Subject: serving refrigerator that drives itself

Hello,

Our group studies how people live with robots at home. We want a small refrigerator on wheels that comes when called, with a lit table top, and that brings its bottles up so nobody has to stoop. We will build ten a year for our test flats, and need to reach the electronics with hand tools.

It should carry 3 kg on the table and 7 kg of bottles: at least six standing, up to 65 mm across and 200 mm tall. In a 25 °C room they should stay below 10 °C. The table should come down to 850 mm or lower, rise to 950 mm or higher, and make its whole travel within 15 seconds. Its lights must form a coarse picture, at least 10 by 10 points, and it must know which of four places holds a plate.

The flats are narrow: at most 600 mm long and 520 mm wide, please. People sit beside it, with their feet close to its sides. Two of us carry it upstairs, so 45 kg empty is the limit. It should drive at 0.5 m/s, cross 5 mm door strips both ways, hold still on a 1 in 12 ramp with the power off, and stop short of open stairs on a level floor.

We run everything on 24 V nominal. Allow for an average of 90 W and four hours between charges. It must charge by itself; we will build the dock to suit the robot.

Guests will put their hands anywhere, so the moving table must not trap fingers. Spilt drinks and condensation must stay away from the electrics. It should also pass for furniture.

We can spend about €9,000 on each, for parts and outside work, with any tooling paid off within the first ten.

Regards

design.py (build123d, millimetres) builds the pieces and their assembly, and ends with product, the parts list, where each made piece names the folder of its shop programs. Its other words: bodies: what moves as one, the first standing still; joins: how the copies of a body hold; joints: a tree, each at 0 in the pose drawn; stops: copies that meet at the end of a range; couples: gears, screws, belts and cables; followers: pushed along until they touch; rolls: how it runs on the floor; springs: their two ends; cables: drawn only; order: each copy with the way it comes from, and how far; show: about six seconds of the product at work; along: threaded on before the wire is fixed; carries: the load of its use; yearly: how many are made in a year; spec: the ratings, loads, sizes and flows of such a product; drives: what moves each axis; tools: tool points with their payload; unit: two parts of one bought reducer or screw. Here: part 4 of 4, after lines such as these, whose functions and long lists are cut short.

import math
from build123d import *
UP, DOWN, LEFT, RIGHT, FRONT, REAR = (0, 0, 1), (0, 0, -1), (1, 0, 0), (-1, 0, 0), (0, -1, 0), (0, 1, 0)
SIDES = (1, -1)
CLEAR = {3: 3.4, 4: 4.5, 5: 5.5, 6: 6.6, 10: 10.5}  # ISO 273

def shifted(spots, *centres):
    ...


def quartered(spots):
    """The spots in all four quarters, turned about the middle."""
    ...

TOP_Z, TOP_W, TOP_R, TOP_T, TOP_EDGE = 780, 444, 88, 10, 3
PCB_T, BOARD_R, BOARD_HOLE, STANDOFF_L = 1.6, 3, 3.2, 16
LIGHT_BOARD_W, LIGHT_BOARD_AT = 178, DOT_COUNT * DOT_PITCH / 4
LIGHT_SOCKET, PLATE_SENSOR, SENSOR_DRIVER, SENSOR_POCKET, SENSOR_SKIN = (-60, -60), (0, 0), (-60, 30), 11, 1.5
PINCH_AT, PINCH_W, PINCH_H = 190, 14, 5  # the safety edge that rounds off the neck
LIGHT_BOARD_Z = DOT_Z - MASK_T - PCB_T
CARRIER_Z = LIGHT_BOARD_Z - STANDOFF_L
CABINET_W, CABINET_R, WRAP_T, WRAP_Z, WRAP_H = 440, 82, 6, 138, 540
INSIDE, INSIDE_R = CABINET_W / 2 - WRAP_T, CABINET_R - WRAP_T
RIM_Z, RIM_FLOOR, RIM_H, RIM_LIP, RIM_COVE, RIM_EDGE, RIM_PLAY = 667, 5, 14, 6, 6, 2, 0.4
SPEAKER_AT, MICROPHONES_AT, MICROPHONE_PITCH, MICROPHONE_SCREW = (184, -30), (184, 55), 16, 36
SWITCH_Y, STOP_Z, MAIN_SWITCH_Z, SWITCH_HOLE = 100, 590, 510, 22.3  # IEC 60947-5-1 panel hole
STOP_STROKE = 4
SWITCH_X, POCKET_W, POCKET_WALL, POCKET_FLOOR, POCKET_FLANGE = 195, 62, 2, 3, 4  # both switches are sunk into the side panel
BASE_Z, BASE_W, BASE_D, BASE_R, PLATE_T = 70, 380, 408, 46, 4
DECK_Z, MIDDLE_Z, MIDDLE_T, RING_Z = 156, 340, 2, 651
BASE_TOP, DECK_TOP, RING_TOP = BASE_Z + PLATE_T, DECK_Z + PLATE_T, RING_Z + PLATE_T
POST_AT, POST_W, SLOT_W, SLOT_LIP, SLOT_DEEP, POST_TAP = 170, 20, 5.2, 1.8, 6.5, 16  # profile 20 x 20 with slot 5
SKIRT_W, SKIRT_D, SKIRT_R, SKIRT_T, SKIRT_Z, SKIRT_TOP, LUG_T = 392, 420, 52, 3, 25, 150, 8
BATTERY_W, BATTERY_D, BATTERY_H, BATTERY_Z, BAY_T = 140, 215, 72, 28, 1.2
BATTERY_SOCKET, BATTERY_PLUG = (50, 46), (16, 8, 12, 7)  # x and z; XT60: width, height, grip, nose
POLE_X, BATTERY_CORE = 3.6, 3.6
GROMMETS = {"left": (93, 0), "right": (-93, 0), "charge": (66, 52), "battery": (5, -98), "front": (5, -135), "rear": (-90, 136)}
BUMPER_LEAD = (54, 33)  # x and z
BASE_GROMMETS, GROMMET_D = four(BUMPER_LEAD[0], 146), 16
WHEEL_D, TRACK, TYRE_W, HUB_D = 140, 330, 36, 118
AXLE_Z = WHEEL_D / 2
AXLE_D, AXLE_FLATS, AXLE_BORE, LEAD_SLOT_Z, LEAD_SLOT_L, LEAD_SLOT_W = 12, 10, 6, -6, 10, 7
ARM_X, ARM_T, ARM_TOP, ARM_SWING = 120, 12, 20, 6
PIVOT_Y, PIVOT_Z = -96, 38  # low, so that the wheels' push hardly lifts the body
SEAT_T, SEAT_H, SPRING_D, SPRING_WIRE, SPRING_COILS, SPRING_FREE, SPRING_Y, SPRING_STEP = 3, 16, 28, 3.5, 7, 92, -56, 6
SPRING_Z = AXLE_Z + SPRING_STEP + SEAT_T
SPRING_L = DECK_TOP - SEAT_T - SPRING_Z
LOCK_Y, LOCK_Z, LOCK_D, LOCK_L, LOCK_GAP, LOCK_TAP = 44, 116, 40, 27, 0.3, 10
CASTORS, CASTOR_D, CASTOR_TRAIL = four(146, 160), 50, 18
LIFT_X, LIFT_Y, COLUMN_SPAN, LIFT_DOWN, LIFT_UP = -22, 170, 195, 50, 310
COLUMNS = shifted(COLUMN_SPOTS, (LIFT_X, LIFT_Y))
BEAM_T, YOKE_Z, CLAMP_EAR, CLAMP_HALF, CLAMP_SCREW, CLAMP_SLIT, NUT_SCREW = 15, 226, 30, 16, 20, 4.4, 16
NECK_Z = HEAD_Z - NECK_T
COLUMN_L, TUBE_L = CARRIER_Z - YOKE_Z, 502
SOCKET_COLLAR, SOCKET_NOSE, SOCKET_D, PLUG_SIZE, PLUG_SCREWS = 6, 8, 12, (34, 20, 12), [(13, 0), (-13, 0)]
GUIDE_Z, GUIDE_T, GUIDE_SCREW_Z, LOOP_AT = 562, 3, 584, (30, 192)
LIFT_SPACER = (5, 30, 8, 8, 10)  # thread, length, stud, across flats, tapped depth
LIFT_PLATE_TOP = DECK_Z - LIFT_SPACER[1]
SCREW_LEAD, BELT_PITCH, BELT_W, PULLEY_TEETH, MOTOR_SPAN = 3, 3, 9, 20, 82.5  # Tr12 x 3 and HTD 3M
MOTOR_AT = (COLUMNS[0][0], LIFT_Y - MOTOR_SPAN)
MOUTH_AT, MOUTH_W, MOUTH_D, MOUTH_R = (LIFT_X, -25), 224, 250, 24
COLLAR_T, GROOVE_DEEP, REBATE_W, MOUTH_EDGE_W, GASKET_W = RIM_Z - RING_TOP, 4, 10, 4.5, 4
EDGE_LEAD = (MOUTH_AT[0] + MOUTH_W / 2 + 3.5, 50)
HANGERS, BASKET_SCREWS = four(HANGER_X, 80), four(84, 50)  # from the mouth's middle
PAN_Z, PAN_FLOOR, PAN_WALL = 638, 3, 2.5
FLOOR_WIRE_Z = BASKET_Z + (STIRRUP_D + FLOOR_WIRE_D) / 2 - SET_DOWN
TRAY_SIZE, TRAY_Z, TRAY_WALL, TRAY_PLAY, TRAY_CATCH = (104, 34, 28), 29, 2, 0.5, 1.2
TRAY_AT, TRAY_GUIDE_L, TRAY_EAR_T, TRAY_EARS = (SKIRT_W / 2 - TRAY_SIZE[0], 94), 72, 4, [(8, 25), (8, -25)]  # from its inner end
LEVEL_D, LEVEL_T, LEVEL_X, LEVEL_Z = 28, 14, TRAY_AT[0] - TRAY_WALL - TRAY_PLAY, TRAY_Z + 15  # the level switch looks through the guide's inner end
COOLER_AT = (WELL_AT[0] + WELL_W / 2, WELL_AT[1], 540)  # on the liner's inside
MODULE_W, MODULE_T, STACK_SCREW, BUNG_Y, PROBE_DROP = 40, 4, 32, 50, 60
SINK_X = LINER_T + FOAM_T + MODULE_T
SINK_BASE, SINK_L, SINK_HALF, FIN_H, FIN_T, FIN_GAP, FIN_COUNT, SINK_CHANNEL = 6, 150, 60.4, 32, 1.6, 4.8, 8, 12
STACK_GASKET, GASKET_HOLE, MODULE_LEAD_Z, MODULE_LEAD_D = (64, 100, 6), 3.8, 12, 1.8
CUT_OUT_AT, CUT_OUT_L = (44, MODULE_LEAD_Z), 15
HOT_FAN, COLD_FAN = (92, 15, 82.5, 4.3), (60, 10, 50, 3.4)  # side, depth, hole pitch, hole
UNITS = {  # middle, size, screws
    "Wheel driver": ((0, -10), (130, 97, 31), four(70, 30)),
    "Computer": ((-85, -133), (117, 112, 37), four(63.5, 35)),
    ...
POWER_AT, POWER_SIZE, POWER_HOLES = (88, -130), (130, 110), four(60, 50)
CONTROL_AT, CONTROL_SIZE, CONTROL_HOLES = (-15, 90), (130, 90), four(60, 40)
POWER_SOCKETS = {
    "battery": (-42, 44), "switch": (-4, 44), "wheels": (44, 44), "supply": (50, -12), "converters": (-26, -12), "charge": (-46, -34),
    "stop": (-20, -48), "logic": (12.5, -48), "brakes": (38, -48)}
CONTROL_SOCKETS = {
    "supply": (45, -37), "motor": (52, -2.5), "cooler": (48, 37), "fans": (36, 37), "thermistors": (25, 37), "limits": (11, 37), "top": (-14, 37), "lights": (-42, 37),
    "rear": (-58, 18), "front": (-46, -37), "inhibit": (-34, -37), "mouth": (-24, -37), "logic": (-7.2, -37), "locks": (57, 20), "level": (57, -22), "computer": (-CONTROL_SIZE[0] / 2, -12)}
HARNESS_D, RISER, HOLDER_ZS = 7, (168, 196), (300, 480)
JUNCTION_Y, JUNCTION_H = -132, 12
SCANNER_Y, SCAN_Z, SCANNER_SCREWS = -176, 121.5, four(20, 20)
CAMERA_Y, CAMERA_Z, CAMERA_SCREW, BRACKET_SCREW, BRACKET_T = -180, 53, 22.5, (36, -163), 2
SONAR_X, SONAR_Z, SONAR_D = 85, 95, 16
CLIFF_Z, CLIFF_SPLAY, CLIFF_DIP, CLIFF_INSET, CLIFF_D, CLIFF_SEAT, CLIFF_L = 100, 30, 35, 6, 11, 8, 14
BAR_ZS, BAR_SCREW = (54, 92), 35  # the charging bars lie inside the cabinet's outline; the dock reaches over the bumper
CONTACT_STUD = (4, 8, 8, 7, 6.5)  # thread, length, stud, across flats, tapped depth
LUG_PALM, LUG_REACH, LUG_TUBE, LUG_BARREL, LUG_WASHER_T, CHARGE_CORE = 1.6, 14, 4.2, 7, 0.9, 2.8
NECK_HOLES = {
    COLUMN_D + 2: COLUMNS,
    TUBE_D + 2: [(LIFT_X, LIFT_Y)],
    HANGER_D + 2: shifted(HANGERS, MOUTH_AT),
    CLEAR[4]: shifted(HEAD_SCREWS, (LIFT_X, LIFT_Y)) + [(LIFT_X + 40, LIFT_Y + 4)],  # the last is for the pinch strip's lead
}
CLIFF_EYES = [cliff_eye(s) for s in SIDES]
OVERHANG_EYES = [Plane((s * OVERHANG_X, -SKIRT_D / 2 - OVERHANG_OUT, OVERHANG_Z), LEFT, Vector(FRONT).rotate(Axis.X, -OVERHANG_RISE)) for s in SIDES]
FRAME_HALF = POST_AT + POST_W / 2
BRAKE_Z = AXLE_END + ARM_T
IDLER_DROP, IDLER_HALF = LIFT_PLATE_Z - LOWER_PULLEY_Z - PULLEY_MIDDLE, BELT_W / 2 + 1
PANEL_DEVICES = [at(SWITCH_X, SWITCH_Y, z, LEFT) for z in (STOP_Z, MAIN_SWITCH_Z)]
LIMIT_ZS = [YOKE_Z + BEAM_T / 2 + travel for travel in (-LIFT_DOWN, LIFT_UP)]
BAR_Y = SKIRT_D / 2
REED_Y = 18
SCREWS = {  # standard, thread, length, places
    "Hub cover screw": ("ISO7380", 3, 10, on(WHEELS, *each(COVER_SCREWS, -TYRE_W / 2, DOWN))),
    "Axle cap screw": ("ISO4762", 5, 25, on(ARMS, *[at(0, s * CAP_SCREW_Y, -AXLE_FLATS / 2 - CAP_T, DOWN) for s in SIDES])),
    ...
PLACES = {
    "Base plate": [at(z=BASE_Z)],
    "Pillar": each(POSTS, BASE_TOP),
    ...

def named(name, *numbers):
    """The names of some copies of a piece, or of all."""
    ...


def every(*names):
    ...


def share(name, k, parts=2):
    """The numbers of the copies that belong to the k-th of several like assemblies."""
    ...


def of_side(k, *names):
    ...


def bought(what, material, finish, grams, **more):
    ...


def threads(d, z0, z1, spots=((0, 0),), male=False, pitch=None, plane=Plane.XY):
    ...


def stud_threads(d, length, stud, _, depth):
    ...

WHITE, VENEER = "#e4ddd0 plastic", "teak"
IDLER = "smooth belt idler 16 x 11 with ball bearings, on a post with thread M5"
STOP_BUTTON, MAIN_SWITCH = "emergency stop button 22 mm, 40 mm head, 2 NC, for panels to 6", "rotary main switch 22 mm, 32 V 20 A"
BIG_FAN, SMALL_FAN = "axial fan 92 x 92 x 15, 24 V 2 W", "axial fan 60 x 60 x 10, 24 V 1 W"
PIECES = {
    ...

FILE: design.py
    "Link belt": bought("timing belt round-tooth 3 mm, 9 wide, endless, 450 long, 150 teeth", "rubber", "black rubber", 8.8, flexible=True),
    "Idler post": bought(IDLER, "steel", "zinc steel", 22, threads=threads(5, IDLER_DROP, IDLER_DROP - 12)),
    "Idler roller": bought(IDLER, "bearing steel", "steel", 11),
    "Lift spacer": bought("male-female hexagon standoff M5 x 30 + 8, 8 across flats, brass", "brass", "brass", 13.87, threads=stud_threads(*LIFT_SPACER)),
    "Lift buffer": bought("hollow rubber buffer 20 x 8 x 16", "rubber", "black rubber", 5),
    "Upper buffer": bought("hollow rubber buffer 32 x 21 x 3", "rubber", "black rubber", 1.6),
    "Ball bush": bought("linear ball bush 20 x 32 x 42, flanged, 882 N", "bearing steel", "ground steel", 180),
    "Limit switch": bought("inductive limit switch, flat, contactless, 4 mm range on all metals, 24 V", "pbt", "yellow plastic", 12),
    "Level switch": bought("capacitive level switch 28 x 14, sealed, self-adhesive, senses water through 8 mm of plastic, opens when wet, 5 V", "pbt", "black plastic", 14),
    "Pinch strip": bought("hollow tactile safety edge 14 x 7, normally closed, opens under 10 N, self-adhesive, joined to a ring", "rubber EPDM", WHITE, 60),
    "Mouth edge": bought("miniature tactile safety edge 4.5 x 3.7, normally closed, opens under 10 N, sealed, joined to a ring", "rubber EPDM", "light grey rubber", 14),
    "Harness socket": bought("blind-mate round socket 16, 12 ways of 3 A, keyed", "pbt", "black plastic", 6),
    "Top plug": bought("blind-mate flanged plug, 12 ways of 3 A, keyed, with floating insert and leads", "pbt", "black plastic", 11, threads=threads(3, 0, -6, PLUG_SCREWS)),
    "Column wiper": bought("flanged rod wiper 20 x 26 x 9", "rubber NBR", "light grey rubber", 2),
    "Tube wiper": bought("flanged rod wiper 16 x 22 x 9", "rubber NBR", "light grey rubber", 1.7),
    "Speaker membrane": bought("waterproof acoustic vent membrane 34 x 34, self-adhesive", "polyester fabric", WHITE, 0.2),
    "Microphone membrane": bought("waterproof acoustic vent membrane 12 x 60, self-adhesive", "polyester fabric", WHITE, 0.1),
    "Gasket": bought("soft thin-walled hollow EPDM D-seal 4 x 5, food grade, 12 N/m at 20%, joined to a ring", "rubber EPDM", "light grey rubber", 12),
    "Cooling module": bought("thermoelectric cooling module 40 x 40 x 4, edges potted in silicone, 24 V 50 W", "ceramic", "white", 24),
    "Cold fan": bought(SMALL_FAN, "pbt, glass-filled", "black plastic", 16),
    "Cold fan rotor": bought(SMALL_FAN, "pbt, glass-filled", "dark grey plastic", 10),
    "Hot fan": bought(BIG_FAN, "pbt, glass-filled", "black plastic", 42),
    "Hot fan rotor": bought(BIG_FAN, "pbt, glass-filled", "dark grey plastic", 28),
    "Cut-out": bought("bimetal thermal cut-out 15 x 7 x 3.4, opens at 70 C, 5 A", "steel", "steel", 2),
    "Thermistor": bought("NTC thermistor 10 k, potted surface probe", "epoxy", "black plastic", 1),
    "Bung": bought("rubber cable bung 20 x 25", "rubber EPDM", "light grey rubber", 8),
    "Catch": bought("magnetic catch 46 x 16 x 14 with ferrite magnet, 40 N", "ferrite magnet in pa6", "white plastic", 16),
    "Bumper": bought("foam safety bumper 55 x 26, 464 wide, cut to contour, normally closed, 40 of overtravel", "polyurethane foam", "light grey rubber", 120),
    "Contact stud": bought("male-female hexagon standoff M4 x 8 + 8, 7 across flats, brass", "brass", "brass", 3, threads=stud_threads(*CONTACT_STUD)),
    "Lug": bought("bare ring terminal 2.5 mm2, M4", "copper, tinned", "tin", 1.2),
    "Lug washer": bought("spring lock washer M4, DIN 127 B, 4.1 x 7.6 x 0.9", "zinc steel", "zinc steel", 0.19),  # drawn as pressed flat by its screw
    "Sonar": bought("ultrasonic range sensor 16 in rubber sleeve, 5 V", "rubber and aluminium", "black plastic", 8),
    "Laser scanner": bought("2D laser scanner 50 x 50 x 70, 10 m, 12 V 4 W", "polycarbonate and aluminium", "black plastic", 130, threads=threads(3, 0, 6, SCANNER_SCREWS)),
    "Depth camera": bought("stereo depth camera 90 x 25 x 25, USB", "aluminium", "dark grey paint", 72,
                           threads=threads(3, 0, 5, [(s * CAMERA_SCREW, 0) for s in SIDES], plane=Plane.XZ)),
    "Cliff sensor": bought("time-of-flight cliff sensor 11 in rubber sleeve, 5 V, 100 Hz", "rubber and aluminium", "black plastic", 3),
    "Overhang sensor": bought("multizone time-of-flight obstacle sensor 11 in rubber sleeve, 60 degrees, 2 m, 5 V", "rubber and aluminium", "black plastic", 3),
    "Junction": bought("passive sensor junction block, seven ports, self-adhesive", "pbt", "grey plastic", 17),
    "Battery": bought("LiFePO4 battery pack 25.6 V 15 Ah with BMS protection and thermistor", "lithium cells in ABS", "blue plastic", 3600),
    "Battery plug": bought("cable plug XT60", "pa6", "yellow plastic", 4),
    "Wheel driver": bought("two-channel brushless servo driver 24 V, 2 x 15 A, with forward and reverse enable inputs", "aluminium", "black paint", 420),
    "Computer": bought("fanless computer with radio and USB hub, 12 V 25 W", "aluminium", "dark grey paint", 620),
    "Converter 12 V": bought("DC-DC converter 24 V to 12 V 5 A", "aluminium", "aluminium", 60),
    "Converter 5 V": bought("DC-DC converter 24 V to 5 V 5 A", "aluminium", "aluminium", 60),
    "Inertial unit": bought("inertial measuring unit, six axes, USB", "aluminium", "red paint", 15),
    **dict.fromkeys(["Deck grommet", "Base grommet"], bought("push-in rubber grommet for a 16 mm hole, 16 x 11, 4 mm panel", "rubber", "black rubber", 1.6)),
    "Loop grommet": bought("slit push-in rubber cord grip for a 12 mm hole, 7 mm cable, 3 mm panel", "rubber", "black rubber", 1),
    "Tube bush": bought("slit rubber cord grip plug for a 13 mm bore, 7 mm cable", "rubber", "black rubber", 1.6),
    "Cable holder": bought("open stand-off cable holder for 7 mm cable, self-adhesive", "pa6", "white plastic", 1.5),
    "Stop button": bought(STOP_BUTTON, "pa6", "yellow plastic", 30, threads=threads(22, -0.5, -16, male=True, pitch=1.5)),
    "Stop button head": bought(STOP_BUTTON, "pa6", "red plastic", 14),
    "Main switch": bought(MAIN_SWITCH, "pa6", "grey plastic", 30, threads=threads(22, -0.5, -16, male=True, pitch=1.5)),
    "Main switch knob": bought(MAIN_SWITCH, "pa6", "black plastic", 4),
    "Panel nut": bought("plastic panel nut M22 x 1.5", "pa6", "grey plastic", 2, threads=threads(22, 0, 6, pitch=1.5)),
    "Reed switch": bought("reed safety switch 28 x 12 x 8, 0.5 A", "ABS", "white plastic", 5),
    "Reed magnet": bought("cased actuating magnet 28 x 12 x 8", "ABS and ferrite", "white plastic", 7),
    "Speaker": bought("flat mylar speaker 40, 8 ohm, 2 W", "zinc steel", "black", 11),
    "Microphone array": bought("four-microphone array with speaker amplifier, USB", "FR4 and rubber", "black", 14),
    "Dessert plate": bought("dessert plate 192", "porcelain", "#efe9dc plastic", 330, prop=True),
    "Cake": bought("chocolate fondant", "cake", "#2e2015 paint", 80, prop=True),
    "Raspberry": bought("raspberry", "fruit", "#a3161c plastic", 4, prop=True),
    "Mint": bought("sprig of mint", "leaf", "#4f6a1c plastic", 0.5, prop=True),
    "Bottle": bought("sake bottle 300 ml", "glass", "#2d5a35 plastic", 530, prop=True),
}

BODIES = {
    "frame": [],
    **{f"{side} arm": of_side(k, "Arm", "Axle", "Lead sleeve", "Axle cap", "Axle cap screw", "Pivot sleeve", "Pivot bush", "Stator", "Encoder reader", "Brake", "Brake screw",
                              "Wheel bearing inner") + named("Spring seat", k)
       for k, side in ((1, "left"), (2, "right"))},
    **{f"{side} wheel": of_side(k, "Hub", "Hub cover", "Hub cover screw", "Magnet ring", "Encoder ring", "Brake disc", "Tyre", "Wheel bearing outer")
       for k, side in ((1, "left"), (2, "right"))},
    **{f"castor fork {k}": named("Castor fork", k) for k in (1, 2, 3, 4)},
    **{f"castor wheel {k}": named("Castor wheel", k) for k in (1, 2, 3, 4)},
    "top": every("Yoke", "Lead nut", "Lead nut screw", "Yoke clamp screw", "Tube set screw", "Column", "Cable tube", "Tube bush", "Head", "Head clamp screw", "Carrier", "Carrier screw",
                 "Light board", "Light board screw", "Light mask", "Top spacer", "Top screw", "Top", "Light dot", "Light dot lit blue", "Neck", "Neck screw", "Pinch strip",
                 "Harness socket", "Top plug", "Plug screw", "Hanger", "Dessert plate", "Cake", "Raspberry", "Mint") + named("Standoff")[8:] + of_side(1, "Insert"),
    "basket": every("Lid cover", "Lid pan", "Lid insulation", "Hanger seal", "Basket bar", "Basket screw", "Stirrup", "Floor wire", "Hoop", "Guard rail", "Basket mat",
                    "Bottle") + of_side(2, "Insert"),
    "left screw": of_side(1, "Lead screw", "Screw bearing inner", "Lock nut") + named("Pulley", 2, 3) + named("Pulley set screw", 2, 3),
    "right screw": of_side(2, "Lead screw", "Screw bearing inner", "Lock nut") + ["Pulley-4", "Pulley set screw-4"],
    "lift motor": ["Lift motor shaft-1", "Pulley-1", "Pulley set screw-1"],
    "idler": ["Idler roller-1"],
    "cold fan": ["Cold fan rotor-1"],
    "hot fan": ["Hot fan rotor-1"],
    "stop button": ["Stop button head-1"],
    "main switch": ["Main switch knob-1"],
}


def joined(how, some, others):
    """Joins copies to others in turn; several share one where there are fewer others."""
    return [[copy, others[k * len(others) // len(some)], how] for k, copy in enumerate(some)]


JOINS = [
    *[join for a, b in (("Stator", "Axle"), ("Pivot sleeve", "Arm"), ("Pivot bush", "Pivot sleeve"), ("Post dowel", "Chassis deck"), ("Battery plug", "Battery"))
      for join in joined("press", named(a), named(b))],
    *joined("press", named("Wheel bearing outer"), ["Hub cover-1", "Hub-1", "Hub cover-2", "Hub-2"]),
    *joined("press", named("Spring seat"), every("Arm", "Spring bridge")),
    *joined("press", named("Standoff"), ["Chassis deck-1", "Carrier-1", "Carrier-1"]),  # their heads clinch into the sheet
    *joined("glue", of_side(1, "Insert"), ["Top-1"]),
    *joined("press", of_side(2, "Insert"), ["Lid pan-1"]),  # knurled, and melted in
    *[join for sensor in ("Sonar", "Cliff sensor", "Overhang sensor") for join in joined("snap", named(sensor), ["Front skirt-1", "Rear skirt-1"])],
    *joined("clamp", named("Column"), ["Yoke-1"]),
    *joined("clamp", named("Column"), ["Head-1"]),
    *[join for a, b in (("Magnet ring", "Hub"), ("Tyre", "Hub"), ("Encoder ring", "Hub cover"), ("Encoder reader", "Stator"), ("Droop stop", "Base plate"),
                        ("Light dot", "Top"), ("Light dot lit blue", "Top"), ("Pinch strip", "Neck"), ("Jacket", "Liner"), ("Floor insulation", "Liner floor"),
                        ("Liner", "Collar"), ("Gasket", "Collar"), ("Drain", "Liner floor"), ("Drain", "Floor insulation"),
                        ("Bung", "Liner"), ("Lid cover", "Lid pan"), ("Lid insulation", "Lid pan"),
                        ("Strike", "Side panel"), ("Reed magnet", "Side panel"), ("Reed switch", "Chassis deck"), ("Dark insert", "Rim"), ("Rim pad", "Upper ring"),
                        ("Speaker", "Upper ring"), ("Junction", "Base plate"), ("Cut-out", "Hot sink"), ("Tube bush", "Cable tube"), ("Light mask", "Light board"),
                        ("Bump stop", "Base plate"), ("Lift buffer", "Chassis deck"), ("Harness socket", "Cable tube"), ("Mouth edge", "Collar"),
                        ("Column wiper", "Rim"), ("Tube wiper", "Rim"), ("Speaker membrane", "Rim"), ("Microphone membrane", "Rim"),
                        ("Stack gasket", "Jacket"), ("Switch pocket", "Side panel"), ("Level switch", "Tray guide"))
      for join in joined("glue", named(a), named(b))],
    *joined("glue", named("Upper buffer"), named("Ball bush", 1, 2)),
    *joined("glue", named("Bumper"), ["Front skirt-1", "Rear skirt-1"]),
    *joined("glue", named("Thermistor"), ["Liner-1", "Hot sink-1"]),
    *joined("glue", named("Cleat"), 6 * ["Wrap-1"] + ["Side panel-1"]),
    *joined("glue", named("Cable holder"), ["Post-3"]),
    *joined("magnet", named("Strike"), named("Catch")),
    ["Liner floor-1", "Liner-1", "weld"],  # TIG, all round
    *[[a, b, "weld"] for a in named("Stirrup") for b in every("Floor wire", "Hoop", "Guard rail")],  # at the crossings; a hoop's ends are welded too
    *joined("weld", named("Stirrup"), named("Basket bar")),  # TIG
    *[["Drip tray-1", under, "rests"] for under in ("Tray guide-1", "Rear skirt-1")],
    *joined("rests", named("Dessert plate"), ["Top-1"]),
    *joined("rests", named("Cake"), named("Dessert plate")),
    *joined("rests", named("Raspberry"), named("Dessert plate")),
    *joined("rests", named("Mint"), named("Raspberry", 2, 4)),
    *joined("weld", named("Floor wire"), ["Basket mat-1"]),  # spot welds
    *joined("rests", named("Bottle"), ["Basket mat-1"]),
]


def hinge(name, base, point, axis, **more):
    return {"name": name, "type": "hinge", "on": base, "moves": name, "at": point, "axis": axis, **more}


JOINTS = [
    # An arm drops onto its stop only over a hollow in the floor.
    *[hinge(f"{side} arm", "frame", (s * ARM_X, PIVOT_Y, PIVOT_Z), LEFT, range=[-ARM_SWING, ARM_SWING]) for s, side in ((1, "left"), (-1, "right"))],
    *[hinge(f"{side} wheel", f"{side} arm", (s * TRACK / 2, 0, AXLE_Z), LEFT) for s, side in ((1, "left"), (-1, "right"))],
    *[hinge(f"castor fork {k}", "frame", (x, y, BASE_Z), UP) for k, (x, y) in enumerate(CASTORS, 1)],
    *[hinge(f"castor wheel {k}", f"castor fork {k}", (x, y + CASTOR_TRAIL, CASTOR_D / 2), LEFT) for k, (x, y) in enumerate(CASTORS, 1)],
    {"name": "lift", "type": "slide", "on": "frame", "moves": "top", "at": (*COLUMNS[0], RING_Z), "axis": UP, "range": [-LIFT_DOWN, LIFT_UP]},
    # Below the drawn height the lid stays on its collar and the hangers slide through it; above, their heads carry it.
    {"name": "basket", "type": "slide", "on": "top", "moves": "basket", "at": (*shifted(HANGERS, MOUTH_AT)[0], PAN_Z), "axis": UP, "range": [0, LIFT_DOWN]},
    hinge("left screw", "frame", (*COLUMNS[0], LIFT_PLATE_TOP), UP),
    hinge("right screw", "frame", (*COLUMNS[1], LIFT_PLATE_TOP), UP),
    hinge("lift motor", "frame", (*MOTOR_AT, LIFT_PLATE_TOP), UP),
    hinge("idler", "frame", PLACES["Idler roller"][0].position, UP),
    hinge("cold fan", "frame", PLACES["Cold fan"][0].position, LEFT),
    hinge("hot fan", "frame", PLACES["Hot fan"][0].position, LEFT),
    {"name": "stop button", "type": "slide", "on": "frame", "moves": "stop button", "at": PANEL_DEVICES[0].position, "axis": RIGHT, "range": [0, STOP_STROKE],
     "holds_by": every("Stop button", "Stop button head")},
    hinge("main switch", "frame", PANEL_DEVICES[1].position, RIGHT, range=[-90, 0], holds_by=every("Main switch", "Main switch knob")),
]


# ---------------------------------------------------------------- order of assembly
def put(what, way=None, travel=40):
    """One step. what: a piece (all its copies), a list of copies, or a group."""
    step = {"put": what if isinstance(what, list) else [what] if what.startswith("@") else named(what)}
    return {**step, "from": way, "travel": travel} if way else step


def group(name, steps, way, travel):
    return [{"group": name, "steps": steps}, put("@" + name, way, travel)]


def drive_in(name, numbers=()):
    """Steps that drive screws home, each along its own axis."""
    *_, length, places = SCREWS[name]
    ways = {}
    for k in numbers or range(1, len(places) + 1):
        ways.setdefault(tuple(round(v, 4) for v in places[k - 1].z_axis.direction), []).append(f"{name}-{k}")
    return [put(some, way, length + 2) for way, some in ways.items()]


def wheel_steps(k):
    out, inward = (LEFT, RIGHT) if k == 1 else (RIGHT, LEFT)
    first, second = share("Pivot bush", k)
    one = lambda name: named(name, k)
    bearing = lambda n: named("Wheel bearing inner", n) + named("Wheel bearing outer", n)
    return group(f"drive {k}", [
        put(one("Axle")), put(one("Lead sleeve"), UP), put(one("Stator"), out), put(one("Encoder reader"), inward, 50),
        *group(f"hub {k}", [put(one("Hub")), put(bearing(second), inward), put(one("Magnet ring"), inward), put(one("Tyre"), inward)], out, 50),
        *group(f"cover {k}", [put(one("Hub cover")), put(bearing(first), out), put(one("Encoder ring"), out)], inward, 40),
        *drive_in("Hub cover screw", share("Hub cover screw", k)), put(one("Brake") + one("Brake disc"), inward),
        *group(f"arm {k}", [put(one("Arm")), put(one("Pivot sleeve"), inward), put(named("Pivot bush", first), out), put(named("Pivot bush", second), inward),
                            put(one("Spring seat"), UP)], inward, 60),
        *drive_in("Brake screw", share("Brake screw", k)), put(one("Axle cap"), DOWN), *drive_in("Axle cap screw", share("Axle cap screw", k)),
        put(one("Pivot fork"), FRONT), put(one("Pivot screw"), out, 70),
    ], out, 130)


def spindle_steps(k):
    bearings = [put(named("Screw bearing inner", n) + named("Screw bearing outer", n), DOWN, 70) for n in share("Screw bearing inner", k)]
    return group(f"spindle {k}", [put(named("Lead screw", k)), *bearings, put(named("Lock nut", k), DOWN, 60)], UP, 70)


def lock_steps(k):
    return group(f"lock {k}", [put(named("Lock leaf", k)), put(named("Lock magnet", k), LEFT if k == 1 else RIGHT), *drive_in("Magnet screw", [k])], UP, 70)


def sensor_steps(k):
    return [put(named(name, n), tuple(PLACES[name][n - 1].z_axis.direction), 30) for name in ("Cliff sensor", "Overhang sensor") for n in share(name, k)]


ORDER = [
    put("Base plate"), put("Droop stop", UP), put("Bump stop", DOWN), put("Base grommet", UP),
    *[put(named("Castor head", k) + named("Castor fork", k) + named("Castor wheel", k), DOWN) for k in (1, 2, 3, 4)], put("Castor nut", UP),
    *wheel_steps(1), *wheel_steps(2), *drive_in("Fork screw"),
    put("Battery lid", UP), *drive_in("Battery lid screw"), *lock_steps(1), *lock_steps(2), *drive_in("Leaf screw"),
    put("Laser scanner", UP), *drive_in("Scanner screw"),
    *group("camera", [put("Camera bracket"), put("Depth camera", FRONT), *drive_in("Camera screw")], DOWN, 30), *drive_in("Bracket screw"),
    put("Tray guide", DOWN), *drive_in("Tray screw"), put("Level switch", RIGHT), put("Junction", UP), put("Pillar", UP),
    *group("deck", [
        put("Chassis deck"), put(named("Standoff")[:8], DOWN), put("Post dowel", UP), put("Deck grommet", UP), put("Lift buffer", UP),
        *group("lift drive", [put("Lift plate"), put("Lift spacer", UP), put("Bearing housing", UP), *spindle_steps(1), *spindle_steps(2), put("Bearing cap", UP, 420),
                              *drive_in("Housing screw"), put(every("Idler post", "Idler roller"), DOWN), *drive_in("Idler screw")], DOWN, 420), *drive_in("Spacer screw"),
        put(every("Lift motor", "Lift motor shaft"), UP, 70), *drive_in("Motor screw"),
        put(named("Pulley", 1, 2), DOWN, 50), put(named("Pulley", 3, 4), DOWN), *drive_in("Pulley set screw"),
        # Each endless belt really goes on together with its two pulleys
        {"put": ["Motor belt-1"], "in_place": "wound"}, {"put": ["Link belt-1"], "in_place": "wound"},
        put(every(*UNITS), UP), *drive_in("Unit screw"), put(every("Power board", "Control board"), UP), *drive_in("Board screw"), put("Reed switch", UP),
    ], UP, 100),
    put("Post", UP), put("Post washer", DOWN), *drive_in("Post bolt"),
    put("Spring", UP, 100),
    *[step for k in (1, 2) for step in group(f"bridge {k}", [put(named("Spring bridge", k)), put(named("Spring seat", k + 2), DOWN)], UP, 40)], *drive_in("Bridge screw"),
    put(named("Slot nut", 1, 2, 3, 4, 7), UP, 490), put(named("Slot nut", 5, 6, 8), UP, 140),
    put("Middle deck", UP, 420), *drive_in("Middle deck screw"),
    # The lead screws are turned to draw the carriage down
    *group("carriage", [put("Yoke"), put("Lead nut", DOWN), put("Column", UP), *drive_in("Yoke clamp screw"), *drive_in("Lead nut screw"),
                        # The harness is made up in its tube on the bench; its tail is laid sideways into grommet and holders.
                        *group("harness", [put("Cable tube"), put("Harness socket", UP), put("Tube bush", DOWN)], DOWN, 530), *drive_in("Tube set screw")], UP, 480),
    # Guide plate and ring each slide down the columns, which line them up, and are screwed to the posts only then.
    *group("guide", [put("Guide plate"), put(of_side(1, "Ball bush"), DOWN), *drive_in("Ball bush screw", share("Ball bush screw", 1)),
                     put("Loop grommet", UP), put("Upper buffer", DOWN)], UP, 220), *drive_in("Guide plate screw"),
    put("Limit switch", REAR), *drive_in("Limit switch screw"), put("Cable holder", REAR),
    *group("well", [
        put("Liner"), put("Liner floor", DOWN), put("Jacket", UP, 360), put("Floor insulation", DOWN), put("Drain", DOWN), put("Bung", LEFT),
        put("Cold spacer", LEFT), put("Cooling module", LEFT), put("Stack gasket", LEFT), put("Hot sink", LEFT), put("Insulating sleeve", LEFT), put("Wave washer", LEFT),
        put(["Thermistor-1"], RIGHT),
        *group("cold side", [put("Cold sink"), put(every("Cold fan", "Cold fan rotor"), RIGHT), put("Baffle", RIGHT), *drive_in("Cold fan screw")], UP, 300), *drive_in("Stack screw"),
        put("Cut-out", REAR), put(["Thermistor-2"], LEFT),
        put("Shroud", LEFT), *drive_in("Shroud screw"), put(every("Hot fan", "Hot fan rotor"), LEFT), *drive_in("Hot fan screw"),
    ], UP, 700),
    *group("ring", [put("Upper ring"), put(of_side(2, "Ball bush"), UP), *drive_in("Ball bush screw", share("Ball bush screw", 2)),
                    put("Catch", DOWN), *drive_in("Catch screw"), put("Speaker", DOWN), put("Microphone array", UP), *drive_in("Microphone screw"),
                    put("Rim pad", UP)], UP, 140), *drive_in("Ring screw"),
    put("Collar", UP), put("Mouth edge", UP), put("Gasket", UP),
    # The frame is the wrap's jig: the cleats are screwed to it first; the wrap is sprung over them and bonded in place.
    *[put(named("Cleat", *range(first, first + 4)), way) for first, way in ((1, REAR), (5, FRONT), (9, RIGHT))], *drive_in("Wrap screw"), put("Wrap", RIGHT, 400),
    # The rim is bedded on the collar in silicone, so that the hatch's seam holds a spill.
    put("Rim", UP, 100), *drive_in("Rim screw"), put("Dark insert", UP), put(every("Column wiper", "Tube wiper", "Speaker membrane", "Microphone membrane"), UP, 100),
    *group("table", [
        put("Carrier"), put(named("Standoff")[8:], DOWN), put("Top plug", DOWN), *drive_in("Plug screw"), put("Head", DOWN), *drive_in("Carrier screw"),
        put("Light board", UP), *drive_in("Light board screw"), put("Light mask", UP), put("Top spacer", UP),
        *group("lit top", [put("Top"), put(of_side(1, "Insert"), DOWN), put(every("Light dot", "Light dot lit blue"), DOWN, 12)], UP, 30), *drive_in("Top screw"),
        put("Neck", DOWN), *drive_in("Neck screw"), put("Pinch strip", DOWN),
        # The lid is offered up with its hangers, which are then screwed into the head
        *group("lid", [put("Lid pan"), put(of_side(2, "Insert"), DOWN), put("Hanger seal", UP), put("Lid insulation", UP), put("Lid cover", UP), put("Hanger", DOWN, 120)], DOWN, 20),
        *group("basket", [put("Stirrup"), put("Floor wire", UP), put("Basket mat", UP, 330), put("Hoop", DOWN, 60), put("Guard rail", UP, 200),
                          put("Basket bar", UP)], DOWN, 20),
        *drive_in("Basket screw"),
        # The bottles really go in last, this same way, with the lift raised
        *[{"put": named("Bottle", *row), "path": [(0, 0, 20), (0, -260, 0)]} for row in ((3, 4), (1, 2))],
    ], UP, 450), put("Head clamp screw", REAR, 60),
    {"group": "front skirt", "steps": [put("Front skirt"), put(of_side(1, "Sonar") + named("Bumper", 1), FRONT, 100), *sensor_steps(1)]},
    {"group": "rear skirt", "steps": [
        put("Rear skirt"), put(of_side(2, "Sonar") + named("Bumper", 2), REAR, 100), *sensor_steps(2),
        *[step for k in (1, 2) for step in group(f"bar {k}", [put(named("Charging bar", k)), put(named("Contact stud", k), FRONT)], REAR, 70)],
        *drive_in("Charging bar screw"), put("Lug", FRONT), put("Lug washer", FRONT), *drive_in("Lug screw")]},
    *[{"put": [f"@{end} skirt"], "path": [(0, 0, WRAP_Z - SKIRT_TOP - 0.5), (0, s * 220, 0)]} for end, s in (("front", -1), ("rear", 1))],
    *drive_in("Skirt screw"),
    *group("panel", [put("Side panel"), put(named("Cleat", 13, 14) + every("Strike", "Reed magnet"), RIGHT), put("Switch pocket", LEFT),
                     put(every("Stop button", "Stop button head"), LEFT, 80), put(every("Main switch", "Main switch knob"), LEFT, 80), put("Panel nut", RIGHT, 50)], LEFT, 100),
    *drive_in("Panel screw"),
    put("Battery", DOWN, 90), put("Battery bay", DOWN, 50), *drive_in("Battery bay screw"), put("Battery plug", FRONT, 15),
    {"put": named("Drip tray"), "path": [(0, 0, TRAY_CATCH + 0.3), (120, 0, 0)]},
    put("Dessert plate", UP), put("Cake", UP), put("Raspberry", UP), put("Mint", UP),
]


# ---------------------------------------------------------------- cables
def cable(d, colour, *corners, bend=4):
    """Runs straight from corner to corner, with bends of so many diameters' radius. A body's name holds for the corners after it."""
    bodies, points, body = [], [], "frame"
    for corner in corners:
        if isinstance(corner, str):
            body = corner
        else:
            bodies.append(body)
            points.append(Vector(corner))
    ways = [(b - a).normalized() for a, b in zip(points, points[1:])]
    through = [[bodies[0], points[0], ways[0]]]
    for body, point, before, after in zip(bodies[1:], points[1:], ways, ways[1:]):
        back = bend * d * math.tan(math.radians(before.get_angle(after) / 2))
        through += [[body, point - before * back, before], [body, point + after * back, after]]
    through.append([bodies[-1], points[-1], ways[-1]])
    return {"d": d, "finish": f"{colour} rubber", "through": [b for a, b in zip([None, *through], through) if not a or (b[1] - a[1]).length > 0.5]}


def pair(d, apart, *corners):
    """A red and a black single core, one to each side of the way."""
    return [cable(d, colour, *[Vector(corner) + Vector(apart) * s for corner in corners]) for s, colour in zip(SIDES, ("red", "black"))]


def arch(d, colour, start, z, end):
    """From one upright socket over to another."""
    return cable(d, colour, start, *down_to(end, z, start))


def down_to(socket, z, *spots):
    """At the height z past the spots, then down into the socket."""
    return [(*spot[:2], z) for spot in (*spots, socket)] + [socket]


def power(name, dx=0, dy=0):
    return POWER_AT[0] + POWER_SOCKETS[name][0] + dx, POWER_AT[1] + POWER_SOCKETS[name][1] + dy, DECK_Z + STANDOFF_L + PCB_T


def control(name, dx=0):
    return CONTROL_AT[0] + CONTROL_SOCKETS[name][0] + dx, CONTROL_AT[1] + CONTROL_SOCKETS[name][1], DECK_Z + STANDOFF_L + PCB_T


def port(name, dx=0):
    (x, y), (*_, height), _ = UNITS[name]
    return x + dx, y, DECK_TOP + height


def junction(x):
    return x, JUNCTION_Y, BASE_TOP + JUNCTION_H - 3


def at_end(end, corners):
    return [(end * x, end * y, z) for x, y, z in corners]


# The rear has the same leads as the front, turned round.
SENSOR_LEADS = [
    *[[(s * SONAR_X, 18 - SKIRT_D / 2, SONAR_Z), (s * SONAR_X, -184, SONAR_Z), (s * 94, -184, BASE_TOP + 4), (s * 94, JUNCTION_Y - 2, BASE_TOP + 4),
       (s * 38, JUNCTION_Y - 2, BASE_TOP + 4), *down_to(junction(s * 17), 102, (s * 38, JUNCTION_Y - 2))] for s in SIDES],
    *[[*[tuple(eye.from_local_coords((0, 0, -CLIFF_L - back))) for back in (0, 6)], *down_to(junction(s * 29), 94, (s * 140, JUNCTION_Y + 3), (s * 42, JUNCTION_Y + 3))]
      for s, eye in zip(SIDES, CLIFF_EYES)],
    *[[*[tuple(eye.from_local_coords((0, 0, -CLIFF_L - back))) for back in (0, 16)], (s * 99, -190, BASE_TOP + 4), (s * 99, JUNCTION_Y + 8, BASE_TOP + 4),
       (s * 38, JUNCTION_Y + 8, BASE_TOP + 4), *down_to(junction(s * 23), 98, (s * 38, JUNCTION_Y + 8))] for s, eye in zip(SIDES, OVERHANG_EYES)],
]
RISE_X, RISE_Y = BASE_GROMMETS[0][0], BASE_GROMMETS[0][1] - 3
BUMPER_WAY = [(RISE_X, -SKIRT_D / 2, BUMPER_LEAD[1]), (RISE_X, RISE_Y, BUMPER_LEAD[1]), *down_to(junction(11), 114, (RISE_X, RISE_Y))]
LUG_X, LUG_Y, CHARGE_Z = LUG_REACH - LUG_BARREL, BAR_Y - CONTACT_STUD[1] - LUG_TUBE / 2, 112  # the charging cores pass between link belt and lift plate
# The top's harness climbs at RISER and hangs in a loop under the yoke, which takes up the lift's travel.
TUBE_TOP, UNDER_CARRIER, LOOP_Z = (LIFT_X, LIFT_Y, YOKE_Z + TUBE_L - 12), CARRIER_Z - 6, YOKE_Z - 34 - LIFT_DOWN / 2
PLUG_FRONT, PLUG_END = (LIFT_X, LIFT_Y - PLUG_SIZE[1] / 2), (LIFT_X + PLUG_SIZE[0] / 2, LIFT_Y)
LIGHT_PLUGS = quartered(shifted([LIGHT_SOCKET], (LIGHT_BOARD_AT, LIGHT_BOARD_AT)))
PINCH_HOLE, CONTACTS_X = NECK_HOLES[CLEAR[4]][-1], SWITCH_X - 30
USB = (*control("computer")[:2], control("computer")[2] + 5)  # the controller module's own socket, at the board's edge
COOLER_X, COOLER_Y, COOLER_Z = COOLER_AT
CUT_OUT_Y, CUT_OUT_Z = COOLER_Y + CUT_OUT_AT[0], COOLER_Z + CUT_OUT_AT[1]
MODULE_X, HOT_PROBE_X, PROBE_Z = COOLER_X + SINK_X - MODULE_T / 2, COOLER_X + SINK_X + SINK_BASE + 2.5, COOLER_Z - PROBE_DROP
CHARGE_X, CHARGE_Y = GROMMETS["charge"]


def wheel_leads(s, side):
    """The motor's cable, whose sheath ends in the axle; its cores, on to winding and encoder; and the leads of brake and lock."""
    (x, y), arm = GROMMETS[side], f"{side} arm"
    in_hub = lambda along, across, up: (s * (TRACK / 2 + along), across, AXLE_Z + up)
    sheath = LEAD_SLOT_Z - LEAD_SLOT_L
    return [
        cable(5, "black", arm, in_hub(sheath, 0, 0), (x, y, AXLE_Z), "frame", *down_to(port("Wheel driver", s * 45), 216, (x, y))),
        *[cable(1.5, "blue", arm, in_hub(sheath, across, -1), in_hub(-4.8, across, -1), in_hub(-4.8, across, 31), bend=3) for across in (-1.5, 0, 1.5)],
        cable(2, "grey", arm, in_hub(sheath, 0, 1), in_hub(-7.2, 0, 1), in_hub(-7.2, 0, 16), bend=3),
        cable(2.4, "black", arm, in_hub(BRAKE_Z, 4, 30), (x, y + 4, AXLE_Z + 30), "frame", *down_to(power("brakes", s * 3.75), 262, (x, y + 4))),
        cable(2, "black", (x - 4 * s, LOCK_Y - LOCK_D / 2, LOCK_Z), (x - 4 * s, y, LOCK_Z), *down_to(control("locks"), 244 + 2 * s, (x - 4 * s, y), (40, 60))),
    ]


def past_well(y, socket, z):
    """From a switch down the jacket, round the middle deck's edge and on to its socket."""
    return [(CONTACTS_X, y, 450), (FRAME_HALF + 10, y, 420), *down_to(socket, z, (FRAME_HALF + 10, y))]

# Rails
#   25.6 V battery: LiFePO4 pack, fuse 15 A, main switch. The dock gives 8 A through the two bars, an ideal diode and a fuse 10 A:
#                   3.4 A keep cooler and computer running, and the rest fills the pack in 3.3 hours.
#   25.6 V drives:  through two stop relays in series, 16 A each: wheel driver 3.5 A rated, 11 A peak, or lift 2.1 A (fuse 4 A); they run in turn.
#                   The precharge resistor has a relay of its own, so every way to the drives is cut twice.
#   25.6 V aux:     fuse 5 A: cooling module 2.1 A, brakes 0.6 A or arm locks 0.5 A, fans, limit switches, relay coils, and the control board's own 5 V 1 A.
#   12 V 5 A:       converter: computer, and from it the scanner and the USB devices.
#   5 V 5 A:        converter: the light dots, which are dimmed to 4 A in all.
#   Each lead fits only its own sockets on the power and control boards, and pin 1 of each supply socket is minus.
# Loads
#   Hub motors with their encoders:  wheel driver, one cable each through the hollow axle.
#   Wheel brakes:                    two switches in series on the power board, one lead each. Their springs apply them whenever the drives are cut.
#   Arm locks:                       low-side switch on the control board, one lead each. They are on while the robot is parked.
#   Lift motor with its encoder:     bridge on the control board, six cores. The screws lock themselves, so there is no brake.
#   Limit switches, thermistors:     control board inputs, a lead or a pair of cores each.
#   Level switch:                    control board input, one lead. Wet or cut off, it stops the cooler.
#   Cooling module, both fans:       low-side switches on the control board, a pair of cores each; the module's runs through its cut-out.
#   Sonars, cliff, overhang sensors: control board's I2C switch, one branch each to the front and rear junction.
#   Light boards, pinch strip:       control board, by the top's harness, which hangs in a loop and rises through the cable tube to the top's plug.
#                                    There each light board's data output is linked to the next one's input, so every dot has its own address.
#   Scanner, camera, inertial unit, microphones (which drive the speaker), wheel driver, control board: computer, one lead each.
# Stops
#   Stop button and reed switch drop a self-holding relay, which cuts wheels, lift and brakes until the user orders a restart.
#   A watchdog cuts the drives and drops the brakes 20 ms after the controller's last beat. A reset, a hang or a stuck bus ends the beat.
#   Either bumper drops the brakes through gates, and opens the wheel driver's enable for its own direction. To back off, a timer frees the brakes for 1 s.
#   The robot does 0.25 m/s at most in reverse, and forward while anything lies within 1000 in its path, which is its own width and 100 to each side.
#   It speeds up by 0.5 m/s2 at most, and slows down by no more unless the brakes drop.
#   At a door strip in reverse it takes a run of 100.
#   Pinch strip and mouth edge lie in one closed loop. A touch or a broken core blocks the bridge's down input, and the controller raises the top.
# Most plugs and the ties that bundle the leads are not drawn
CABLES = [
    *[cable(BATTERY_CORE, colour, (BATTERY_SOCKET[0] + s * POLE_X, BATTERY_PLUG[3] - BATTERY_D / 2, BATTERY_SOCKET[1]),
            (BATTERY_SOCKET[0] + s * POLE_X, RISE_Y + 4, BATTERY_SOCKET[1]), *[(RISE_X + 2 * s, RISE_Y + 4, z) for z in (66, 128)],
            (GROMMETS["battery"][0] + 2 * s, GROMMETS["battery"][1], 128), *down_to(power("battery", s * POLE_X), 224 + 2 * s, *shifted([(2 * s, 0)], GROMMETS["battery"])))
      for s, colour in zip(SIDES, ("red", "black"))],
    *pair(3.6, (1.4, -1.4, 0), (CONTACTS_X, SWITCH_Y, MAIN_SWITCH_Z - 7), *past_well(SWITCH_Y, power("switch"), 226)),
    arch(6, "red", power("wheels"), 238, port("Wheel driver", 20)),
    arch(5, "red", power("supply"), 250, control("supply")),
    arch(5, "grey", power("logic"), 256, control("logic")),
    arch(3, "grey", control("inhibit"), 208, port("Wheel driver", -28)),
    arch(4, "red", power("converters"), 240, port("Converter 12 V")),
    arch(3, "red", port("Converter 12 V", 12), 200, port("Converter 5 V", 12)),
    arch(3, "yellow", port("Converter 12 V", -12), 220, port("Computer", -47)),
    arch(4, "orange", port("Converter 5 V", -8), 208, control("lights")),
    cable(CHARGE_CORE, "red", (LUG_X, LUG_Y, BAR_ZS[1]), (38, LUG_Y, BAR_ZS[1]), (48, LUG_Y - 10, CHARGE_Z), (48, 72, CHARGE_Z),
          (CHARGE_X - 2, CHARGE_Y, CHARGE_Z), *down_to(power("charge", dy=6), 232, (CHARGE_X - 2, CHARGE_Y))),
    cable(CHARGE_CORE, "black", (LUG_X, LUG_Y, BAR_ZS[0]), (RISE_X, LUG_Y, BAR_ZS[0]), *[(RISE_X, -RISE_Y - 4, z) for z in (BAR_ZS[0], CHARGE_Z)], (RISE_X, 72, CHARGE_Z),
          (CHARGE_X + 2, CHARGE_Y, CHARGE_Z), *down_to(power("charge", dy=-6), 244, (CHARGE_X + 2, CHARGE_Y))),
    *pair(2.6, (1.4, 0, 0), (CONTACTS_X, SWITCH_Y + 7, STOP_Z), (CONTACTS_X, SWITCH_Y + 25, STOP_Z), *past_well(SWITCH_Y + 25, power("stop", -2.5), 208)),
    *pair(1.4, (1.1, 0, 0), (INSIDE - 15, REED_Y, DECK_TOP + 12), *down_to(power("stop", 2.5), 200, (INSIDE - 15, REED_Y))),
    *[lead for s, side in ((1, "left"), (-1, "right")) for lead in wheel_leads(s, side)],
    cable(4, "black", (MOTOR_AT[0] - 20, MOTOR_AT[1], LIFT_PLATE_TOP + 97), *down_to(control("motor"), LIFT_PLATE_TOP + 97)),
    # The level switch's lead goes up beside the charging cores, through the same grommets
    cable(2, "grey", (LEVEL_X - LEVEL_T / 2, TRAY_AT[1] + LEVEL_D / 2, LEVEL_Z), (LEVEL_X - LEVEL_T / 2, 146, LEVEL_Z), *[(RISE_X + 3.5, 146, z) for z in (LEVEL_Z, CHARGE_Z + 4)],
          (RISE_X + 3.5, 74, CHARGE_Z + 4), (CHARGE_X, CHARGE_Y + 4, CHARGE_Z + 4), *down_to(control("level"), 185, (CHARGE_X, CHARGE_Y + 4))),
    *[cable(2.5, "grey", (-POST_AT - 9, FRAME_HALF + 4, z), (-191, FRAME_HALF + 4, z), (-191, y, z), *down_to(control("limits", dx), low, (-191, y), (-60, 140)))
      for z, y, low, dx in zip(LIMIT_ZS, (135, 148), (206, 212), (-2.5, 2.5))],
    cable(MODULE_LEAD_D, "red", (MODULE_X, COOLER_Y + MODULE_W / 2, CUT_OUT_Z), (MODULE_X, CUT_OUT_Y - CUT_OUT_L / 2, CUT_OUT_Z)),
    *[cable(MODULE_LEAD_D, colour, (MODULE_X, start, z), (MODULE_X, 44 + s, z), (190, 44 + s, PROBE_Z), *down_to(control("cooler", 2 * s), 268, (190, 44 + s), (120, 127 + s)))
      for colour, s, start, z in (("red", 1, CUT_OUT_Y + CUT_OUT_L / 2, CUT_OUT_Z), ("black", -1, COOLER_Y + MODULE_W / 2, COOLER_Z - MODULE_LEAD_Z))],
    *pair(1.2, (0.6, 0, 0.6), (101, COOLER_Y + COLD_FAN[0] / 2, COOLER_Z), (101, BUNG_Y - 1, COOLER_Z), (195, BUNG_Y - 1, COOLER_Z),
          *down_to(control("fans"), 272, (195, BUNG_Y - 1), (120, 135))),
    *pair(1.2, (0.6, 0.6, 0), (203, 10, COOLER_Z - HOT_FAN[0] / 2), *down_to(control("fans"), 263, (203, 10), (110, 120))),
    *pair(1.2, (0.6, 0, 0.6), (COOLER_X - 5, BUNG_Y + 1, PROBE_Z), (109, BUNG_Y + 1, PROBE_Z), (109, BUNG_Y + 1, COOLER_Z), (199, BUNG_Y + 1, COOLER_Z),
          *down_to(control("thermistors", -1.2), 275, (199, BUNG_Y + 1), (120, 139))),
    cable(1.4, "yellow", (*EDGE_LEAD, RIM_Z - GROOVE_DEEP), (*EDGE_LEAD, RING_Z - 4), (115, BUNG_Y, RING_Z - 20), (115, BUNG_Y, COOLER_Z + 1.9), (191, BUNG_Y, COOLER_Z + 1.9),
          *down_to(control("mouth"), 280, (191, BUNG_Y))),
    *pair(1.2, (0.6, 0.6, 0), (HOT_PROBE_X, COOLER_Y, PROBE_Z - 4), (HOT_PROBE_X, COOLER_Y, 440), (190, COOLER_Y, 400),
          *down_to(control("thermistors", 1.2), 259, (190, COOLER_Y), (105, 114))),
    *[cable(2, "grey", *at_end(end, lead)) for end in SIDES for lead in SENSOR_LEADS],
    *[core for end in SIDES for core in pair(1.4, (0.8, 0, 0), *at_end(end, BUMPER_WAY))],
    arch(4, "grey", junction(5), 230, control("front")),
    cable(4, "grey", *at_end(-1, [junction(5), (5, JUNCTION_Y, 125)]), (*GROMMETS["rear"], 125), *down_to(control("rear"), 216, GROMMETS["rear"])),
    cable(3, "blue", (7, SCANNER_Y + 25, 95), (7, -138, 95), *down_to(port("Computer", 39), 222, (7, -138))),
    cable(3, "blue", (-45, CAMERA_Y - 10, CAMERA_Z), (-60, CAMERA_Y - 10, CAMERA_Z), (-54, -149, CAMERA_Z), (-54, -149, 132), (3, -138, 132), *down_to(port("Computer", 49), 214, (3, -138))),
    arch(3, "blue", port("Computer", 29), 222, port("Wheel driver", -10)),
    cable(3, "blue", port("Computer", 9), *down_to((USB[0] - 30, *USB[1:]), 226, port("Computer", 9)), USB),
    arch(3, "blue", port("Computer", -31), 212, port("Inertial unit")),
    cable(3, "blue", (*shifted([(0, 2)], MICROPHONES_AT)[0], RING_TOP), *down_to(port("Computer", -11), 266, *shifted([(0, 2)], MICROPHONES_AT))),
    arch(2, "white", (*shifted([(0, -3)], MICROPHONES_AT)[0], RING_TOP), RING_Z - 20, (*SPEAKER_AT, RING_Z - 5.5)),
    cable(HARNESS_D, "black", *down_to(control("top"), 208, (125, RISER[1]), (125, 127))[::-1], (*RISER, 275), (*RISER, 605), (*LOOP_AT, 605),
          "top", (*LOOP_AT, LOOP_Z), (LIFT_X, LIFT_Y, LOOP_Z), TUBE_TOP),
    *[cable(2.4, "white", "top", *down_to((*plug, LIGHT_BOARD_Z), UNDER_CARRIER, PLUG_FRONT)) for plug in LIGHT_PLUGS],
    cable(1.4, "yellow", "top", *down_to((*PINCH_HOLE, NECK_Z - 2.5), UNDER_CARRIER, PLUG_END), (PINCH_HOLE[0], PINCH_AT, NECK_Z - 2.5), bend=3),
]

product = {
    "name": "Self-driving serving refrigerator",
    "yearly": 10,
    "pieces": PIECES,
    "bodies": BODIES,
    "joins": JOINS,
    "joints": JOINTS,
    "stops": [
        *[{"joint": f"{side} arm", "at": ARM_SWING, "between": [f"Arm-{k}", f"Bump stop-{k}"]} for k, side in ((1, "left"), (2, "right"))],
        *[{"joint": f"{side} arm", "at": -ARM_SWING, "between": [f"Arm-{k}", f"Droop stop-{k}"]} for k, side in ((1, "left"), (2, "right"))],
        {"joint": "lift", "at": -LIFT_DOWN, "between": ["Yoke-1", "Lift buffer-1"]},
        {"joint": "lift", "at": LIFT_UP, "between": ["Yoke-1", "Upper buffer-1"]},
        {"joint": "basket", "at": 0, "between": ["Lid pan-1", "Hanger-1"]},
    ],
    "couples": [
        # Both screws lift, each by its own nut, and the motor drives them
        {"follows": "left screw", "drive": "lift", "ratio": -360 / SCREW_LEAD, "between": ["Lead screw-1", "Lead nut-1"], "unit": True},
        {"follows": "right screw", "drive": "left screw", "between": ["Pulley-4", "Pulley-3"], "belt": "Link belt-1"},
        {"follows": "lift motor", "drive": "left screw", "between": ["Pulley-1", "Pulley-2"], "belt": "Motor belt-1"},
    ],
    "followers": [{"joint": "basket", "between": ["Lid cover-1", "Collar-1"], "toward": -1}],
    "springs": [{"copy": f"Spring-{k}", "from": [f"{side} arm", (s * ARM_X, SPRING_Y, SPRING_Z)], "to": ["frame", (s * ARM_X, SPRING_Y, SPRING_Z + SPRING_L)]}
                for k, s, side in ((1, 1, "left"), (2, -1, "right"))],
    "rolls": {"along": FRONT, "wheels": [["left wheel", "Tyre-1"], ["right wheel", "Tyre-2"], *[[f"castor wheel {k}", f"Castor wheel-{k}"] for k in (1, 2, 3, 4)]]},
    "drives": [
        {"joint": "left wheel", "by": ["Stator-1", "Magnet ring-1"], "rated": 3, "peak": 6, "speed": 410, "brake": True},
        {"joint": "right wheel", "by": ["Stator-2", "Magnet ring-2"], "rated": 3, "peak": 6, "speed": 410, "brake": True},
        {"joint": "lift", "by": ["Lift motor-1", "Lift motor shaft-1"], "rated": 250, "peak": 430, "speed": 30},
    ],
    "tools": [{"on": "Top-1", "at": (0, 0, TOP_Z), "payload_kg": 3}, {"on": "Floor wire-3", "at": (*MOUTH_AT, FLOOR_WIRE_Z), "payload_kg": 7}],
    "carries": [{"on": ["Top-1"], "newtons": 30}, {"on": named("Floor wire"), "newtons": 70}],
    "cables": CABLES,
    "order": ORDER,
    "show": [
        {"move": {"lift": -LIFT_DOWN}, "seconds": 0.7},
        {"move": {"roll": 440}, "seconds": 2},
        {"light": True, "seconds": 0.5},
        {"move": {"lift": LIFT_UP}, "seconds": 2.2},
        {"move": {"lift": 0}, "seconds": 1.6},
    ],
    "spec": {"grams": 35000, "volts": 24, "watts": 90, "run_hours": 4},
}
